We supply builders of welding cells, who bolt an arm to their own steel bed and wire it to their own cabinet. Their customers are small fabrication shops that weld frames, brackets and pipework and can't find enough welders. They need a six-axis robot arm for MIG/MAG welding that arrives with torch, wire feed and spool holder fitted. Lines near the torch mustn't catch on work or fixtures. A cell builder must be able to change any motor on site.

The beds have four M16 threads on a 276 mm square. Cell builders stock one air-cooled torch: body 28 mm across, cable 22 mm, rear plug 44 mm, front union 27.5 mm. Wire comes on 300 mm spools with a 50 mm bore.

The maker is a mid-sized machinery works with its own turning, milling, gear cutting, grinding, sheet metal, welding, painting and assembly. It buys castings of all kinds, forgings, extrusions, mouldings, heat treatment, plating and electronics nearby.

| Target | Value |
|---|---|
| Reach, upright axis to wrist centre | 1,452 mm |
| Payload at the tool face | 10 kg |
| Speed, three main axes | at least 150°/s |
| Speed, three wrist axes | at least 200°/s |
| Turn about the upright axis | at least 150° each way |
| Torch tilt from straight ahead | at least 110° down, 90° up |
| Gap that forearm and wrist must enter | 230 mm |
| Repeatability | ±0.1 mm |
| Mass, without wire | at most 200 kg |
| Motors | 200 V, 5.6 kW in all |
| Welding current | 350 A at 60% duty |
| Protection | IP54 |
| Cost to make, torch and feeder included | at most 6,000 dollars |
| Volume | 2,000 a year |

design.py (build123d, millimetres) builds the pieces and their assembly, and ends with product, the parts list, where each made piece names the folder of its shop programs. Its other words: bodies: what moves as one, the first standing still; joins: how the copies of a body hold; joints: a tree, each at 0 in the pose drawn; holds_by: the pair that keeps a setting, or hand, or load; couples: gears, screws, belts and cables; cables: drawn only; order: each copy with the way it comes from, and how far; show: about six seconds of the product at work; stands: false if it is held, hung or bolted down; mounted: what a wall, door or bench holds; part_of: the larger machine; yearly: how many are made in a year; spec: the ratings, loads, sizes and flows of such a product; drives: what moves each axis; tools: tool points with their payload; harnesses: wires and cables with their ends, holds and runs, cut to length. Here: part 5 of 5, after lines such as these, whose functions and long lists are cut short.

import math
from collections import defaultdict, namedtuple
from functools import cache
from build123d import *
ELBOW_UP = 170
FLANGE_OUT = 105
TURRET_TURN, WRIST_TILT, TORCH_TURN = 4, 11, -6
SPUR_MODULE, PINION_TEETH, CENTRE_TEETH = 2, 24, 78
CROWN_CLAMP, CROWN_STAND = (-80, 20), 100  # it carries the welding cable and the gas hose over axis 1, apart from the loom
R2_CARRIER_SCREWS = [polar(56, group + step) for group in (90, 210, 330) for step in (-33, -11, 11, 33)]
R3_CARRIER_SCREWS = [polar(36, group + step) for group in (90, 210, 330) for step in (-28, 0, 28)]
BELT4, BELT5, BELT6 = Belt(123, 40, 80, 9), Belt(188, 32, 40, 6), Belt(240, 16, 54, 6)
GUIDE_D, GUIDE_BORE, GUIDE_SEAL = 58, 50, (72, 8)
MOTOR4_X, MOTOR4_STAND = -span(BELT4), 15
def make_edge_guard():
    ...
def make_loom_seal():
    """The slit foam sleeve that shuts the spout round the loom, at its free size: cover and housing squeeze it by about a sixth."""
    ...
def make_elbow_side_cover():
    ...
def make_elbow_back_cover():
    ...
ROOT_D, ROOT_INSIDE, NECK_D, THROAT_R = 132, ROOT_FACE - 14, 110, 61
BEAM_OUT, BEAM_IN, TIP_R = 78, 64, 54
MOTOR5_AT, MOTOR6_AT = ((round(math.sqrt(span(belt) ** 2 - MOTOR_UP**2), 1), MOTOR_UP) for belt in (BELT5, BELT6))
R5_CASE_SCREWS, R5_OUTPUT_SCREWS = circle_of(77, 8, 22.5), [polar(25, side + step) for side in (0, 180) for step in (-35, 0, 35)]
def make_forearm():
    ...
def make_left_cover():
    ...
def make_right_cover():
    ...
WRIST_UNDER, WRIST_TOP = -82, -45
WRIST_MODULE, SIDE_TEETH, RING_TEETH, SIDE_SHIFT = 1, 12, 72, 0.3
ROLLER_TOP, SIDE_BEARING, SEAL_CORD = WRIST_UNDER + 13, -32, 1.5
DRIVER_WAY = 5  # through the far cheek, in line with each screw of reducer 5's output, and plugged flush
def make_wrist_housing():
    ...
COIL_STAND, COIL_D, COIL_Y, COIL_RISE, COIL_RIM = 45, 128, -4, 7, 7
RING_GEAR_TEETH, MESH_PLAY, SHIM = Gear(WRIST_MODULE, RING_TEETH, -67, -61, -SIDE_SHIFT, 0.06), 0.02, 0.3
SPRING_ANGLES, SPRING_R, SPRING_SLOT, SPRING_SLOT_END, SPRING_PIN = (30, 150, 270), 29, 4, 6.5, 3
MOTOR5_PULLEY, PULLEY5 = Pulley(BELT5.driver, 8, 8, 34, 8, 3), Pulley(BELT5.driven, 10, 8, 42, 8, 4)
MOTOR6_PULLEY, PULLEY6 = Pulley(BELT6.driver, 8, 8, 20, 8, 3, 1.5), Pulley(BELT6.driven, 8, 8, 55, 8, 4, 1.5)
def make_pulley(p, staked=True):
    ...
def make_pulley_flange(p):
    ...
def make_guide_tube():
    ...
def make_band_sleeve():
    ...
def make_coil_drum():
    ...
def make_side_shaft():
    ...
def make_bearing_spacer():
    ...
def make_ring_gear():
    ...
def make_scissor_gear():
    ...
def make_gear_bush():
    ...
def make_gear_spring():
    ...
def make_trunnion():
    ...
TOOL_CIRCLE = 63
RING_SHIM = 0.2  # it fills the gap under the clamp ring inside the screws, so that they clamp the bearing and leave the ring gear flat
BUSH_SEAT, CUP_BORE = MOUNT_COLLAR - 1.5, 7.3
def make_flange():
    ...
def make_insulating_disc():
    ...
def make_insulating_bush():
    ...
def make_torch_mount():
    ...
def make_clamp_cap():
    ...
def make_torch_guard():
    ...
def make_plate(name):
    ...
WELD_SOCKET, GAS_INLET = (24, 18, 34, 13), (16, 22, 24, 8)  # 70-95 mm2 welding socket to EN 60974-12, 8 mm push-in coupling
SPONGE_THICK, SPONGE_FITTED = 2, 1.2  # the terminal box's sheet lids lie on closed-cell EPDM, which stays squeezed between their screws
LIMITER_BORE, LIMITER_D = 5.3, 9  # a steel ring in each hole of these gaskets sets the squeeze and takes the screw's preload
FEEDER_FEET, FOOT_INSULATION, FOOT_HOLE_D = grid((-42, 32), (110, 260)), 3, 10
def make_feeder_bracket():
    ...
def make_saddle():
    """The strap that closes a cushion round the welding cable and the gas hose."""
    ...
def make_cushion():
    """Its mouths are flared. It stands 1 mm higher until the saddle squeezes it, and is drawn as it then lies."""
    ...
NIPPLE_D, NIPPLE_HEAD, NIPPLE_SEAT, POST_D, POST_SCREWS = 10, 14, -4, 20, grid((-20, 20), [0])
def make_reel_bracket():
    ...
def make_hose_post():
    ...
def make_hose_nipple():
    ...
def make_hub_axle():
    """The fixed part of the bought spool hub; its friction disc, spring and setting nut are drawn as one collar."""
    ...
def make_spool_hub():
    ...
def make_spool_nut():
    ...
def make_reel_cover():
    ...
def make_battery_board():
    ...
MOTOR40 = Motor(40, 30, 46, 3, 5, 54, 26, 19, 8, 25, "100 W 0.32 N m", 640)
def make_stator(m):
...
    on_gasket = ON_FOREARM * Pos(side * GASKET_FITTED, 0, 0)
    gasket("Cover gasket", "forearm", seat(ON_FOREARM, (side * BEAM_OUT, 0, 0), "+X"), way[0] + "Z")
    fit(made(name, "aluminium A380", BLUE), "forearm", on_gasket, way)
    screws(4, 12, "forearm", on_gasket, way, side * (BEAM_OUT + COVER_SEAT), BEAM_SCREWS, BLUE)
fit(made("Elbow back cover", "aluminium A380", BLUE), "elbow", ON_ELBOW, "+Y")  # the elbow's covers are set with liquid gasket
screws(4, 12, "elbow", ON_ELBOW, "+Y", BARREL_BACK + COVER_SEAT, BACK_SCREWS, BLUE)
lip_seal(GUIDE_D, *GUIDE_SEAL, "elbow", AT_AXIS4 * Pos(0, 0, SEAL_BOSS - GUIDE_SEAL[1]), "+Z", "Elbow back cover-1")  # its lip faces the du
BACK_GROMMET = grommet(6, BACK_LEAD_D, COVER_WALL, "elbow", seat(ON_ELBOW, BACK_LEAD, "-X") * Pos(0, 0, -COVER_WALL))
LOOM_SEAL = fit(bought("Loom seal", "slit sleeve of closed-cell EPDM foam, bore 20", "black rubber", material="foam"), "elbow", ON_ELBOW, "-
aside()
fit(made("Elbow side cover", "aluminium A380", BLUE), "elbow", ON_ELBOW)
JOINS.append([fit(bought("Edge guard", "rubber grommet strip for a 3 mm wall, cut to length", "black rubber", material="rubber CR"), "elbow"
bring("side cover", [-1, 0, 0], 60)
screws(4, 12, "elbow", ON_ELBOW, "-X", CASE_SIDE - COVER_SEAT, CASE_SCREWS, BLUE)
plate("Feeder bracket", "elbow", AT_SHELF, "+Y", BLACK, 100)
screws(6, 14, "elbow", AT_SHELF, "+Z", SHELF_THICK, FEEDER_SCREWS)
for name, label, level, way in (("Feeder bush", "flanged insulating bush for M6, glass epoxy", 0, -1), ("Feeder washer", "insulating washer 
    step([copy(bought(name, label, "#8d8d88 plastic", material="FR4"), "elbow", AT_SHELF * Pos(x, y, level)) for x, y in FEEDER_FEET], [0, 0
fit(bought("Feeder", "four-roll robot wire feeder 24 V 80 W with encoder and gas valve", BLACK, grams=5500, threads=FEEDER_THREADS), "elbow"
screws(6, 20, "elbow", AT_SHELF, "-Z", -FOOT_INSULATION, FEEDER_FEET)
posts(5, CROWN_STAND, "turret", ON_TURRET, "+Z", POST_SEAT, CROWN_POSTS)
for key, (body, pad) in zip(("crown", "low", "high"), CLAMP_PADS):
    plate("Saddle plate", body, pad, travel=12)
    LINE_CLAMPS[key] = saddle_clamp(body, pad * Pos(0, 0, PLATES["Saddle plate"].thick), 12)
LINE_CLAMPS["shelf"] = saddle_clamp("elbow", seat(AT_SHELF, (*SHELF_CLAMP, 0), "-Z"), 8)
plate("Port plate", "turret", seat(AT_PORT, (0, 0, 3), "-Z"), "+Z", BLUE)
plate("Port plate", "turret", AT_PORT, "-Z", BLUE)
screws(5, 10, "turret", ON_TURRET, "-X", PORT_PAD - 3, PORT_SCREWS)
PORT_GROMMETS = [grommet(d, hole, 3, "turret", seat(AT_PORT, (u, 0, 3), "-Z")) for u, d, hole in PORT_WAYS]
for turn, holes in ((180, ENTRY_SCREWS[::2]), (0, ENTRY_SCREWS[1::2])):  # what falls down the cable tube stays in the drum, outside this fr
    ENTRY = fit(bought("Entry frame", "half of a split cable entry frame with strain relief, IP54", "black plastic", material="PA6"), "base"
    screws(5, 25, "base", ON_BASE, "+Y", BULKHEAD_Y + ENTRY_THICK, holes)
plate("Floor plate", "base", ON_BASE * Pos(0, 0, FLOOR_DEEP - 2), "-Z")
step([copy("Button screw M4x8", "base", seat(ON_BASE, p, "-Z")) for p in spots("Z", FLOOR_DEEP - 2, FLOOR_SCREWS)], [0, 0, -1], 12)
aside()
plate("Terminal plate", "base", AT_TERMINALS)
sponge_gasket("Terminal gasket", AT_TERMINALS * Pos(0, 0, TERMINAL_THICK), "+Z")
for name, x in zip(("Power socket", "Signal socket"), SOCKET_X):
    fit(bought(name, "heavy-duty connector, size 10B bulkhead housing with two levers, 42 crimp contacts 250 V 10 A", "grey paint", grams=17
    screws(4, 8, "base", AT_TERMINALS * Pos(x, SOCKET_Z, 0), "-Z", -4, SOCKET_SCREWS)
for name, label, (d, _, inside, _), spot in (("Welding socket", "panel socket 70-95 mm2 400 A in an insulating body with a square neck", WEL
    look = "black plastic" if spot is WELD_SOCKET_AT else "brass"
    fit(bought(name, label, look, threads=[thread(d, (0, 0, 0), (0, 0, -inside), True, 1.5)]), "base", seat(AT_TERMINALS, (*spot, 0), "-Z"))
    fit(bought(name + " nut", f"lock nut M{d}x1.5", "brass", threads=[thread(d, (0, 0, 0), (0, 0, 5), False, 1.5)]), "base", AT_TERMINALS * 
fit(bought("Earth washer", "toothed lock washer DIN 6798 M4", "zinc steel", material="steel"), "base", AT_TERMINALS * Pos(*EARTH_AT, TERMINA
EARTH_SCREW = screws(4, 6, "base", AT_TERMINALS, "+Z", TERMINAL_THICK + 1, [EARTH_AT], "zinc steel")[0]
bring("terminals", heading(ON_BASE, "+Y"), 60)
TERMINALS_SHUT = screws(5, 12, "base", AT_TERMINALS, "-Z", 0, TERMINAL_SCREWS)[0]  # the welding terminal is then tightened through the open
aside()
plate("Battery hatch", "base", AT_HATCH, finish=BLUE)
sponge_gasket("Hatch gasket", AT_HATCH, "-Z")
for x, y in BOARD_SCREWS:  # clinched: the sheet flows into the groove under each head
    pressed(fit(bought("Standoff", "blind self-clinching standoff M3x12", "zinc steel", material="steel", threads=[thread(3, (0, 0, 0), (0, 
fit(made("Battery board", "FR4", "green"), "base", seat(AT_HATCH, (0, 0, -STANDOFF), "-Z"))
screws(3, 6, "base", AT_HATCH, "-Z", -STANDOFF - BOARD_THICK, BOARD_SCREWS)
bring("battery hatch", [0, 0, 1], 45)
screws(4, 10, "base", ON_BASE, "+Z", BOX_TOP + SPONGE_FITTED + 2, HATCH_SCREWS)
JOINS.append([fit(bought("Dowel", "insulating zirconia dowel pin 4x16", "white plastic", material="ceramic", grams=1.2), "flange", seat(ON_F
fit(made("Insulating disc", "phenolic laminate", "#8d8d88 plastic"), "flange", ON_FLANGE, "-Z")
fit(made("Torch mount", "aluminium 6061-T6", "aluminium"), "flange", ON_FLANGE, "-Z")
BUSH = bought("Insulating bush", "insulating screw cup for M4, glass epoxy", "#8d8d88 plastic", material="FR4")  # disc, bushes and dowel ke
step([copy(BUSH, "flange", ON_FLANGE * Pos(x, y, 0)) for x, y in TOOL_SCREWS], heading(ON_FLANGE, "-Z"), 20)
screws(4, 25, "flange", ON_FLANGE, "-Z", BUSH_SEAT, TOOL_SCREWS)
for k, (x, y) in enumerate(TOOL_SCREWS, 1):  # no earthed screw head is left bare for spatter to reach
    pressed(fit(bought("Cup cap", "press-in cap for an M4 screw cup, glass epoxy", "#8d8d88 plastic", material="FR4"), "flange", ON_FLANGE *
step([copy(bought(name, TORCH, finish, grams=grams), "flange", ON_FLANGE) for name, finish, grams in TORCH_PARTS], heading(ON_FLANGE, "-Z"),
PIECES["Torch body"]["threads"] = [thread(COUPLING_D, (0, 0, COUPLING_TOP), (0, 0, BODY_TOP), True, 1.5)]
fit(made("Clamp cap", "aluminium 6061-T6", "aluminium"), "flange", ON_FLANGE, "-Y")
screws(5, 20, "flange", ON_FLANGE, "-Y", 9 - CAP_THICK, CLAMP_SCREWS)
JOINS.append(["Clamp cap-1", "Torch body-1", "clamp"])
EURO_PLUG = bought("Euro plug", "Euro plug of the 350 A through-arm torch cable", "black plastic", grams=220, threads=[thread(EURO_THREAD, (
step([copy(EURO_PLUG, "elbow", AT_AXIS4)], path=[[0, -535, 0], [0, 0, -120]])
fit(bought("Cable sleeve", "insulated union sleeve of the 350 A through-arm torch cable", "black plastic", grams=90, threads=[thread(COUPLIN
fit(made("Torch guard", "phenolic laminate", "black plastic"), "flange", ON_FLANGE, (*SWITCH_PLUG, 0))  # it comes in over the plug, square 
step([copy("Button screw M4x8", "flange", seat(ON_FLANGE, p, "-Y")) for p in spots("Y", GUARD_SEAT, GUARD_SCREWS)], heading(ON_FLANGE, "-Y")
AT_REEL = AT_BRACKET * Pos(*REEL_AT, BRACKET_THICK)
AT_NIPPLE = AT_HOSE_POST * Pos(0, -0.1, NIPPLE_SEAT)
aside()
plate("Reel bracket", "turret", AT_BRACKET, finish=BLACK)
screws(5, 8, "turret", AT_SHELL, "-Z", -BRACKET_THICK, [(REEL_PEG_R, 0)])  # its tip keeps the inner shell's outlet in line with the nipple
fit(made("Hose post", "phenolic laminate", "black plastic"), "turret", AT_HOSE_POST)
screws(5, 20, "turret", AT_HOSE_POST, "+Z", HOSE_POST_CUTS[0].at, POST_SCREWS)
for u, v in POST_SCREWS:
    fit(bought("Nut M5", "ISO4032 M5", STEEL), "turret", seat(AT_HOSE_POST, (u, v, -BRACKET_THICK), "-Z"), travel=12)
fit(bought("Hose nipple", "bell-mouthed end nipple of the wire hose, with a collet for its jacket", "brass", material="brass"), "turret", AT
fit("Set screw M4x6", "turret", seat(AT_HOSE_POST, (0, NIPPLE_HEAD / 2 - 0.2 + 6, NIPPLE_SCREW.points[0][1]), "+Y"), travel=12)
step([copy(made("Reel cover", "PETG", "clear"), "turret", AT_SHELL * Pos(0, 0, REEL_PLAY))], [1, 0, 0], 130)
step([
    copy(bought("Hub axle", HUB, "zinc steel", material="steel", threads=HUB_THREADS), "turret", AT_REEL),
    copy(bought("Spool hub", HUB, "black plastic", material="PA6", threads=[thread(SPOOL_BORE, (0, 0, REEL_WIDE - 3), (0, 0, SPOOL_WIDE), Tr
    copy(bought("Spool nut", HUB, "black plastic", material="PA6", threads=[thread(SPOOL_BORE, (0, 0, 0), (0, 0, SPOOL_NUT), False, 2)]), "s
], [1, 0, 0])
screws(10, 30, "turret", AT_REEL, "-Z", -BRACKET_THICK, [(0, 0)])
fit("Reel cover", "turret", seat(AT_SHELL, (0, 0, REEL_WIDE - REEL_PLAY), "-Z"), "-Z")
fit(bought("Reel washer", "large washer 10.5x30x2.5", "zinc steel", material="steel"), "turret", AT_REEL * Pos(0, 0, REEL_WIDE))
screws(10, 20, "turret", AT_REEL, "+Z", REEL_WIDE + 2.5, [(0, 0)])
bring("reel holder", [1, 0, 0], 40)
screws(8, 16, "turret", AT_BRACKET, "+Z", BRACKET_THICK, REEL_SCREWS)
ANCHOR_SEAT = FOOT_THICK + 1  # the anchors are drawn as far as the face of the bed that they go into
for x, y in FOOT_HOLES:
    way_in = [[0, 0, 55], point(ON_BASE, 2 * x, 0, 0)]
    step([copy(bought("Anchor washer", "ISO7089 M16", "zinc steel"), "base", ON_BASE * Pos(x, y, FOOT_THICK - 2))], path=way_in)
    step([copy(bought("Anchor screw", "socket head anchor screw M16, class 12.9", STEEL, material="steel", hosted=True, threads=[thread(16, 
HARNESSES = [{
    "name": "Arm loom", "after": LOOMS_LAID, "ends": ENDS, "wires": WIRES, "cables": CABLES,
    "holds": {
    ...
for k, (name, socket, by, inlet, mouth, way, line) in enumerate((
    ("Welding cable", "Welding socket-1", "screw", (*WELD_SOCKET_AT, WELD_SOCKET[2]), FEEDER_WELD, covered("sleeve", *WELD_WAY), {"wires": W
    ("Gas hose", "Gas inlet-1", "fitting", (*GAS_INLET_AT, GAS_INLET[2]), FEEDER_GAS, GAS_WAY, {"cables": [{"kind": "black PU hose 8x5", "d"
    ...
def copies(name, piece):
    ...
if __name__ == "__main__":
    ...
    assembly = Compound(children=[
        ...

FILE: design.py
        *copies("Spacer M4x15", make_post(4, MOTOR4_STAND)),  # Spacer M4x15
        *copies("Belt 4", make_belt(BELT4, (MOTOR4_X, 0))),  # Belt 4
        *copies("Painted screw M8x30", make_screw(8, 30)),  # Painted screw M8x30
        *copies("Guide tube", make_guide_tube()),  # Guide tube
        *copies("Band sleeve", make_band_sleeve()),  # Band sleeve
        *copies("Set screw M5x10", make_set_screw(5, 10)),  # Set screw M5x10
        *copies("Spacer M4x45", make_post(4, COIL_STAND)),  # Spacer M4x45
        *copies("Coil drum", make_coil_drum()),  # Coil drum
        *copies("Button screw M4x8", make_button_screw(4, 8)),  # Button screw M4x8
        *copies("Forearm", make_forearm()),  # Forearm
        *copies("Dowel 6x16", make_dowel(REDUCER4.dowel)),  # Dowel 6x16
        *copies("Washer M6", make_ring(6.4, 12, 1.6)),  # Washer M6
        *copies("Screw M6x20", make_screw(6, 20)),  # Screw M6x20
        *copies("Wrist housing", make_wrist_housing()),  # Wrist housing
        *copies("Dowel 4x10", make_dowel(REDUCER5.dowel)),  # Dowel 4x10
        *copies("Lip seal 50", make_lip_seal(50, 62, 5)),  # Lip seal 50
        *copies("Needle bearing", make_ring(10.02, 14, 10)),  # Needle bearing
        *copies("Side shaft", make_side_shaft()),  # Side shaft
        *copies("Bearing 698 inner", make_race(*BEARINGS["698"][:3], True)),  # Bearing 698 inner
        *copies("Bearing 698 outer", make_race(*BEARINGS["698"][:3], False)),  # Bearing 698 outer
        *copies("Bearing spacer", make_bearing_spacer()),  # Bearing spacer
        *copies("Set screw M4x8", make_set_screw(4, 8)),  # Set screw M4x8
        *copies("Shim 11.4", make_ring(8.1, 11.4, SHIM)),  # Shim 11.4
        *copies("Bevel wheel", make_bevel_wheel()),  # Bevel wheel
        *copies("Bevel washer", make_ring(3.2, 11, 1)),  # Bevel washer
        *copies("Screw M3x8", make_screw(3, 8)),  # Screw M3x8
        *copies("Flange", make_flange()),  # Flange
        *copies("Bearing RB7013 inner", make_race(*BEARINGS["RB7013"][:3], True)),  # Bearing RB7013 inner
        *copies("Bearing RB7013 outer", make_race(*BEARINGS["RB7013"][:3], False)),  # Bearing RB7013 outer
        *copies("Shim 55", make_ring(51, 55, RING_SHIM)),  # Shim 55
        *copies("Clamp ring", make_plate("Clamp ring")),  # Clamp ring
        *copies("Ring gear", make_ring_gear()),  # Ring gear
        *copies("Gear spring", make_gear_spring()),  # Gear spring
        *copies("Scissor gear", make_scissor_gear()),  # Scissor gear
        *copies("Roll pin", make_ring(1.8, SPRING_PIN + 0.04, 6)),  # Roll pin
        *copies("Gear bush", make_gear_bush()),  # Gear bush
        *copies("Button screw M3x16", make_button_screw(3, 16)),  # Button screw M3x16
        *copies("O-ring 100x1.5", make_o_ring(100, 1.5)),  # O-ring 100x1.5
        *copies("Bearing plate", make_plate("Bearing plate")),  # Bearing plate
        *copies("Screw M4x12", make_screw(4, 12)),  # Screw M4x12
        *copies("Lip seal 75", make_lip_seal(75, 95, 5)),  # Lip seal 75
        *copies("End cap", make_end_cap()),  # End cap
        *copies("Painted screw M6x8", make_screw(6, 8)),  # Painted screw M6x8
        *copies("Reducer 5 case", make_reducer_case(REDUCER5)),  # Reducer 5 case
        *copies("Reducer 5 output", make_reducer_output(REDUCER5)),  # Reducer 5 output
        *copies("Reducer 5 input", make_reducer_input(REDUCER5)),  # Reducer 5 input
        *copies("Screw M3x12", make_screw(3, 12)),  # Screw M3x12
        *copies("Screw M4x25", make_screw(4, 25)),  # Screw M4x25
        *copies("Way plug", make_ring(0, DRIVER_WAY + 0.2, 6)),  # Way plug
        *copies("Trunnion", make_trunnion()),  # Trunnion
        *copies("Bearing 6810 inner", make_race(*BEARINGS["6810"][:3], True)),  # Bearing 6810 inner
        *copies("Bearing 6810 outer", make_race(*BEARINGS["6810"][:3], False)),  # Bearing 6810 outer
        *copies("Support ring", make_ring(50.1, 54, 2.5)),  # Support ring
        *copies("O-ring 22x1.5", make_o_ring(22, 1.5)),  # O-ring 22x1.5
        *copies("Bearing 688 inner", make_race(*BEARINGS["688"][:3], True)),  # Bearing 688 inner
        *copies("Bearing 688 outer", make_race(*BEARINGS["688"][:3], False)),  # Bearing 688 outer
        *copies("Shim 10.4", make_ring(8.1, 10.4, SHIM)),  # Shim 10.4
        *copies("Bevel pinion", make_bevel_pinion()),  # Bevel pinion
        *copies("Screw M3x14", make_screw(3, 14)),  # Screw M3x14
        *copies("Pulley 6", make_pulley(PULLEY6)),  # Pulley 6
        *copies("Pulley flange 55", make_pulley_flange(PULLEY6)),  # Pulley flange 55
        *copies("Pulley 5", make_pulley(PULLEY5)),  # Pulley 5
        *copies("Servo 40 stator", make_stator(MOTOR40)),  # Servo 40 stator
        *copies("Servo 40 rotor", make_rotor(MOTOR40)),  # Servo 40 rotor
        *copies("Servo 40 brake", make_brake(MOTOR40)),  # Servo 40 brake
        *copies("Servo 40 encoder", make_encoder(MOTOR40)),  # Servo 40 encoder
        *copies("Wrist motor plate", make_plate("Wrist motor plate")),  # Wrist motor plate
        *copies("Motor 5 pulley", make_pulley(MOTOR5_PULLEY)),  # Motor 5 pulley
        *copies("Set screw M3x5", make_set_screw(3, 5)),  # Set screw M3x5
        *copies("Screw M4x10", make_screw(4, 10)),  # Screw M4x10
        *copies("Belt 5", make_belt(BELT5, MOTOR5_AT)),  # Belt 5
        *copies("Motor 6 pulley", make_pulley(MOTOR6_PULLEY)),  # Motor 6 pulley
        *copies("Pulley flange 20", make_pulley_flange(MOTOR6_PULLEY)),  # Pulley flange 20
        *copies("Belt 6", make_belt(BELT6, MOTOR6_AT)),  # Belt 6
        *copies("Spacer M8x110", make_post(8, 110)),  # Spacer M8x110
        *copies("Riser bar", make_plate("Riser bar")),  # Riser bar
        *copies("Screw M8x14", make_screw(8, 14)),  # Screw M8x14
        *copies("Tie bar", make_plate("Tie bar")),  # Tie bar
        *copies("Screw M5x10", make_screw(5, 10)),  # Screw M5x10
        *copies("Grommet 15x30", make_grommet(15, 30, 7)),  # Grommet 15x30
        *copies("Grommet 12x28", make_grommet(12, 28, 10)),  # Grommet 12x28
        *copies("Grommet 16x22", make_grommet(16, 22, 5)),  # Grommet 16x22
        *copies("Cover gasket", make_plate("Cover gasket")),  # Cover gasket
        *copies("Right cover", make_right_cover()),  # Right cover
        *copies("Painted screw M4x12", make_screw(4, 12)),  # Painted screw M4x12
        *copies("Left cover", make_left_cover()),  # Left cover
        *copies("Elbow back cover", make_elbow_back_cover()),  # Elbow back cover
        *copies("Lip seal 58", make_lip_seal(GUIDE_D, *GUIDE_SEAL)),  # Lip seal 58
        *copies("Grommet 6x24", make_grommet(6, 24, 3)),  # Grommet 6x24
        *copies("Loom seal", make_loom_seal()),  # Loom seal
        *copies("Elbow side cover", make_elbow_side_cover()),  # Elbow side cover
        *copies("Edge guard", make_edge_guard()),  # Edge guard
        *copies("Feeder bracket", make_feeder_bracket()),  # Feeder bracket
        *copies("Screw M6x14", make_screw(6, 14)),  # Screw M6x14
        *copies("Feeder bush", make_feeder_bush()),  # Feeder bush
        *copies("Feeder washer", make_ring(FOOT_HOLE_D, 26, FOOT_INSULATION)),  # Feeder washer
        *copies("Feeder", make_feeder()),  # Feeder
        *copies("Saddle plate", make_plate("Saddle plate")),  # Saddle plate
        *copies("Cushion", make_cushion()),  # Cushion
        *copies("Saddle", make_saddle()),  # Saddle
        *copies("Port plate", make_plate("Port plate")),  # Port plate
        *copies("Grommet 20x30", make_grommet(20, 30, 3)),  # Grommet 20x30
        *copies("Grommet 19x24", make_grommet(19, 24, 3)),  # Grommet 19x24
        *copies("Grommet 8x13", make_grommet(8, 13, 3)),  # Grommet 8x13
        *copies("Entry frame", make_entry_frame()),  # Entry frame
        *copies("Spacer M5x100", make_post(5, CROWN_STAND)),  # Spacer M5x100
        *copies("Floor plate", make_plate("Floor plate")),  # Floor plate
        *copies("Screw M5x25", make_screw(5, 25)),  # Screw M5x25
        *copies("Terminal plate", make_plate("Terminal plate")),  # Terminal plate
        *copies("Terminal gasket", make_plate("Terminal gasket")),  # Terminal gasket
        *copies("Gasket limiter", make_ring(LIMITER_BORE, LIMITER_D, SPONGE_FITTED)),  # Gasket limiter
        *copies("Power socket", make_socket()),  # Power socket
        *copies("Screw M4x8", make_screw(4, 8)),  # Screw M4x8
        *copies("Signal socket", make_socket()),  # Signal socket
        *copies("Welding socket", make_welding_socket()),  # Welding socket
        *copies("Welding socket nut", make_bulkhead_nut(WELD_SOCKET[0])),  # Welding socket nut
        *copies("Gas inlet", make_bulkhead(*GAS_INLET)),  # Gas inlet
        *copies("Gas inlet nut", make_bulkhead_nut(GAS_INLET[0])),  # Gas inlet nut
        *copies("Earth washer", make_ring(4.3, 8, 1)),  # Earth washer
        *copies("Screw M4x6", make_screw(4, 6)),  # Screw M4x6
        *copies("Battery hatch", make_plate("Battery hatch")),  # Battery hatch
        *copies("Hatch gasket", make_plate("Hatch gasket")),  # Hatch gasket
        *copies("Standoff", make_standoff()),  # Standoff
        *copies("Battery board", make_battery_board()),  # Battery board
        *copies("Screw M3x6", make_screw(3, 6)),  # Screw M3x6
        *copies("Dowel", make_ring(0, 3.97, 16)),  # Dowel
        *copies("Insulating disc", make_insulating_disc()),  # Insulating disc
        *copies("Torch mount", make_torch_mount()),  # Torch mount
        *copies("Insulating bush", make_insulating_bush()),  # Insulating bush
        *copies("Cup cap", make_ring(0, CUP_BORE + 0.05, 2.3)),  # Cup cap
        *copies("Cable sleeve", make_cable_sleeve()),  # Cable sleeve
        *copies("Euro plug", make_euro_plug()),  # Euro plug
        *copies("Torch body", make_torch_body()),  # Torch body
        *copies("Shock sensor", make_shock_sensor()),  # Shock sensor
        *copies("Bellows", make_bellows()),  # Bellows
        *copies("Sensor stem", make_sensor_stem()),  # Sensor stem
        *copies("Neck holder", make_neck_holder()),  # Neck holder
        *copies("Torch neck", make_torch_neck()),  # Torch neck
        *copies("Nozzle seat", make_nozzle_seat()),  # Nozzle seat
        *copies("Nozzle", make_nozzle()),  # Nozzle
        *copies("Contact tip", make_contact_tip()),  # Contact tip
        *copies("Shunt strap", make_shunt_strap()),  # Shunt strap
        *copies("Switch plug", make_switch_plug()),  # Switch plug
        *copies("Clamp cap", make_clamp_cap()),  # Clamp cap
        *copies("Torch guard", make_torch_guard()),  # Torch guard
        *copies("Screw M5x20", make_screw(5, 20)),  # Screw M5x20
        *copies("Reel bracket", make_reel_bracket()),  # Reel bracket
        *copies("Screw M5x8", make_screw(5, 8)),  # Screw M5x8
        *copies("Hose post", make_hose_post()),  # Hose post
        *copies("Nut M5", make_nut(5, 4.7)),  # Nut M5
        *copies("Hose nipple", make_hose_nipple()),  # Hose nipple
        *copies("Reel cover", make_reel_cover()),  # Reel cover
        *copies("Hub axle", make_hub_axle()),  # Hub axle
        *copies("Spool hub", make_spool_hub()),  # Spool hub
        *copies("Spool nut", make_spool_nut()),  # Spool nut
        *copies("Screw M10x30", make_screw(10, 30)),  # Screw M10x30
        *copies("Reel washer", make_ring(10.5, 30, 2.5)),  # Reel washer
        *copies("Screw M10x20", make_screw(10, 20)),  # Screw M10x20
        *copies("Screw M8x16", make_screw(8, 16)),  # Screw M8x16
        *copies("Anchor washer", make_ring(17, 30, 3)),  # Anchor washer
        *copies("Anchor screw", make_screw(16, ANCHOR_SEAT)),  # Anchor screw
    ])


def hinge(name, on, moves, place, way="+Z", limits=None):
    return {"name": name, "type": "hinge", "on": on, "moves": moves, "at": point(place, 0, 0, 0), "axis": heading(place, way), **({"range": list(limits)} if limits else {})}


def drive(joint, frame, n, rated, peak, speed, **more):
    return {"joint": joint, "by": [f"Servo {frame} stator-{n}", f"Servo {frame} rotor-{n}"], "rated": rated, "peak": peak, "speed": speed, "brake": True, **more}


def geared(n, follows, ratio):
    return {"follows": follows, "drive": f"J{n}", "ratio": ratio, "between": [f"Reducer {n} input-1", f"Reducer {n} output-1"], "unit": True}


def move(angles, seconds, **more):
    return {"move": {f"J{axis}": angle for axis, angle in enumerate(angles, 1)}, "seconds": seconds, **more}


WRIST_DOWN = 90 - WRIST_TILT
HALF_SEAM = [(0, 61, 47, 0, 17.5, 0), (12, 48.5, 26, -11, 5.5, 30.5), (20.5, 26.5, -9, -21, -15.5, 58.5), (20, 1.5, -40, -27, -36, 96), (0, -14, -53.5, 0, -49, 180)]
SEAM = [(side * a, b, c, side * d, e, side * f - TORCH_TURN) for side, half in ((-1, HALF_SEAM[:0:-1]), (1, HALF_SEAM)) for a, b, c, d, e, f in half]
product = {
    "name": "Six-axis hollow-wrist welding robot",
    "yearly": 2000,

    "pieces": PIECES,
    "bodies": dict(BODIES),
    "joins": JOINS,
    "joints": [
        hinge("J1", "base", "turret", AT_R1, "-Z", (-167 - TURRET_TURN, 167 - TURRET_TURN)),
        hinge("J2", "turret", "lower arm", AT_R2, "-Z", (-85, 90)),
        hinge("J3", "lower arm", "elbow", AT_R3, "+Z", (-80, 150)),
        hinge("J4", "elbow", "forearm", AT_R4, "+Z", (-190, 190)),
        hinge("J5", "forearm", "wrist", ON_FOREARM, "+X", (-105 - WRIST_DOWN, 130 - WRIST_DOWN)),
        hinge("J6", "wrist", "flange", ON_WRIST * Pos(0, 0, WRIST_UNDER), "+Z", (-210 - TORCH_TURN, 210 - TORCH_TURN)),
        hinge("centre gear", "turret", "centre gear", AT_R1, "-Z"),
        hinge("rotor 1", "turret", "rotor 1", AT_MOTOR1, "-Z"),
        hinge("rotor 2", "turret", "rotor 2", AT_MOTOR2, "-Z"),
        hinge("rotor 3", "elbow", "rotor 3", AT_MOTOR3),
        hinge("wave 4", "elbow", "wave 4", AT_R4),
        hinge("rotor 4", "elbow", "rotor 4", AT_MOTOR4, "-Z"),
        hinge("wave 5", "forearm", "wave 5", AT_R5),
        hinge("rotor 5", "forearm", "rotor 5", AT_MOTOR5, "-Z"),
        hinge("side shaft", "wrist", "side shaft", AT_SIDE * Pos(0, 0, SIDE_BEARING)),
        hinge("cross shaft", "wrist", "cross shaft", AT_TRUNNION * Pos(0, 0, BEAM_IN)),
        hinge("rotor 6", "forearm", "rotor 6", AT_MOTOR6),
        {**hinge("spool", "turret", "spool", AT_REEL), "holds_by": ["Hub axle-1", "Spool hub-1"]},
    ],
    "couples": [
        geared(1, "centre gear", -32.54),  # motor, centre gear and case all ride on the turret: 105.76 to 1 in all
        {"follows": "rotor 1", "drive": "centre gear", "ratio": -CENTRE_TEETH / PINION_TEETH, "between": ["Pinion-1", "Centre gear-1"]},
        geared(2, "rotor 2", 101),
        geared(3, "rotor 3", -107.67),
        geared(4, "wave 4", -50),
        {"follows": "rotor 4", "drive": "wave 4", "between": ["Motor 4 pulley-1", "Pulley 4-1"], "belt": "Belt 4-1"},
        geared(5, "wave 5", -80),
        {"follows": "rotor 5", "drive": "wave 5", "between": ["Motor 5 pulley-1", "Pulley 5-1"], "belt": "Belt 5-1"},
        {"follows": "side shaft", "drive": "J6", "ratio": -RING_TEETH / SIDE_TEETH, "between": ["Side shaft-1", "Ring gear-1"]},
        {"follows": "cross shaft", "drive": "side shaft", "ratio": BEVEL_WHEEL / BEVEL_PINION, "between": ["Bevel pinion-1", "Bevel wheel-1"]},
        {"follows": "rotor 6", "drive": "cross shaft", "between": ["Motor 6 pulley-1", "Pulley 6-1"], "belt": "Belt 6-1"},  # this belt crosses axis 5, so motor 6 also turns with J5 to keep the flange still
    ],
    "drives": [
        drive("J1", 130, 1, 490, 1225, 169),
        drive("J2", 130, 2, 515, 1550, 169),
        drive("J3", 100, 1, 245, 612, 169),
        drive("J4", 60, 1, 36, 92, 301),
        drive("J5", 40, 1, 21, 51, 240),
        drive("J6", 40, 2, 11, 20, 743, **{"with": "J5"}),
    ],
    "tools": [{"on": "Flange-1", "at": point(ON_FLANGE, 0, 0, -FLANGE_OUT), "payload_kg": 10}],
    "harnesses": HARNESSES,
    # Rails, all from the cabinet through the terminal plate; its two-channel stop board cuts drives and brakes:
    #   200 V three-phase from drives 1 to 6: motors 1 and 2 at 7.5 A, motor 3 at 4.2 A, motor 4 at 2.6 A, motors 5 and 6 at 1.1 A (power socket, arm loom)
    #   24 V from the brake outputs: 0.9 A for brakes 1 and 2, 0.7 A for brake 3, 0.3 A for brakes 4 to 6 (power socket, arm loom)
    #   5 V, 0.72 A and six data pairs from the drives' encoder inputs (signal socket, battery board, twisted pairs whose screens go through to the socket's earth); 3.6 V from the board's cell
    #   24 V, 3.3 A for the feeder's motor and 0.3 A for its gas valve, and the collision switch's input (signal socket, arm loom, feeder, torch cable)
    #   welding current, 350 A at 60% duty and 270 A without end, from the welding source (welding socket, welding cable, feeder, torch cable)
    # The wire hose from the reel to the feeder, and the torch cable from there on, are the Bowden conduits of the welding wire.
    # The hose is 2 m long; at bends of 150 mm it needs 1.85 m with axis 2 right forward and axis 3 right down
    # The torch cable has 695 mm between plug and sleeve: it is just slack with the wrist straight, and arches between the beams as axis 5 bends
    # Both lie free between their ends: the points on the way only give their bows
    "cables": [{"d": NIPPLE_D, "finish": "black rubber", "through": [
        ["turret", point(AT_NIPPLE, 0, 0, 22), heading(AT_NIPPLE, "+Z")],
        ["turret", point(ON_TURRET, 160, 450, 790), heading(ON_TURRET, (-2, 6, 0))],
        ["lower arm", point(ON_TURRET, 20, 980, 1020), [0, 0, 1]],
        ["elbow", point(ON_ELBOW, 0, FEEDER_BACK + 20, ELBOW_UP), [0, -1, 0]]]}, {"d": 22, "finish": "black rubber", "through": [
        ["elbow", point(ON_ELBOW, 0, EURO_TAIL + 8, ELBOW_UP), [0, -1, 0]],
        ["forearm", point(ON_FOREARM, 0, ROOT_INSIDE - 20, 0), [0, -1, 0]],
        ["forearm", point(ON_FOREARM, 0, 190, -45), [0, -1, 0]],
        ["forearm", point(ON_FOREARM, 0, 60, 10), [0, -1, 0]],
        ["wrist", point(ON_WRIST, 0, 0, WRIST_TOP - 10), heading(ON_WRIST, "-Z")],
        ["flange", point(ON_FLANGE, 0, 0, SLEEVE_TOP), heading(ON_FLANGE, "-Z")]]}],
    "order": BENCHES[0],
    "show": [move(SEAM[0], 1.2), *[move(angles, 0.5, steady=True) for angles in SEAM[1:]], move([0] * 6, 1.2)],
    "stands": False,
    "mounted": ["Base-1"],
    "part_of": "welding cell with a steel bed and a control cabinet",
    "spec": {
        "grams": 180000, "volts": 200, "watts": 5600, "ip": 54,
        "mates": [["Flange-1", f"PCD {TOOL_CIRCLE}"]],
        "loads": [{"on": "Flange-1", "newtons": 100, "way": [0, 0, -1], "at": point(ON_FLANGE, 0, 0, -FLANGE_OUT)}],
        "flows": [{"of": "argon", "bar": 0.2, "in": point(ON_FLANGE, 0, 0, SLEEVE_TOP - 2), "out": point(ON_FLANGE * NECK_END.location, 5.5, 0, NOZZLE_SEAT + NOZZLE_LONG - 3), "bore": 2}],
    },
}
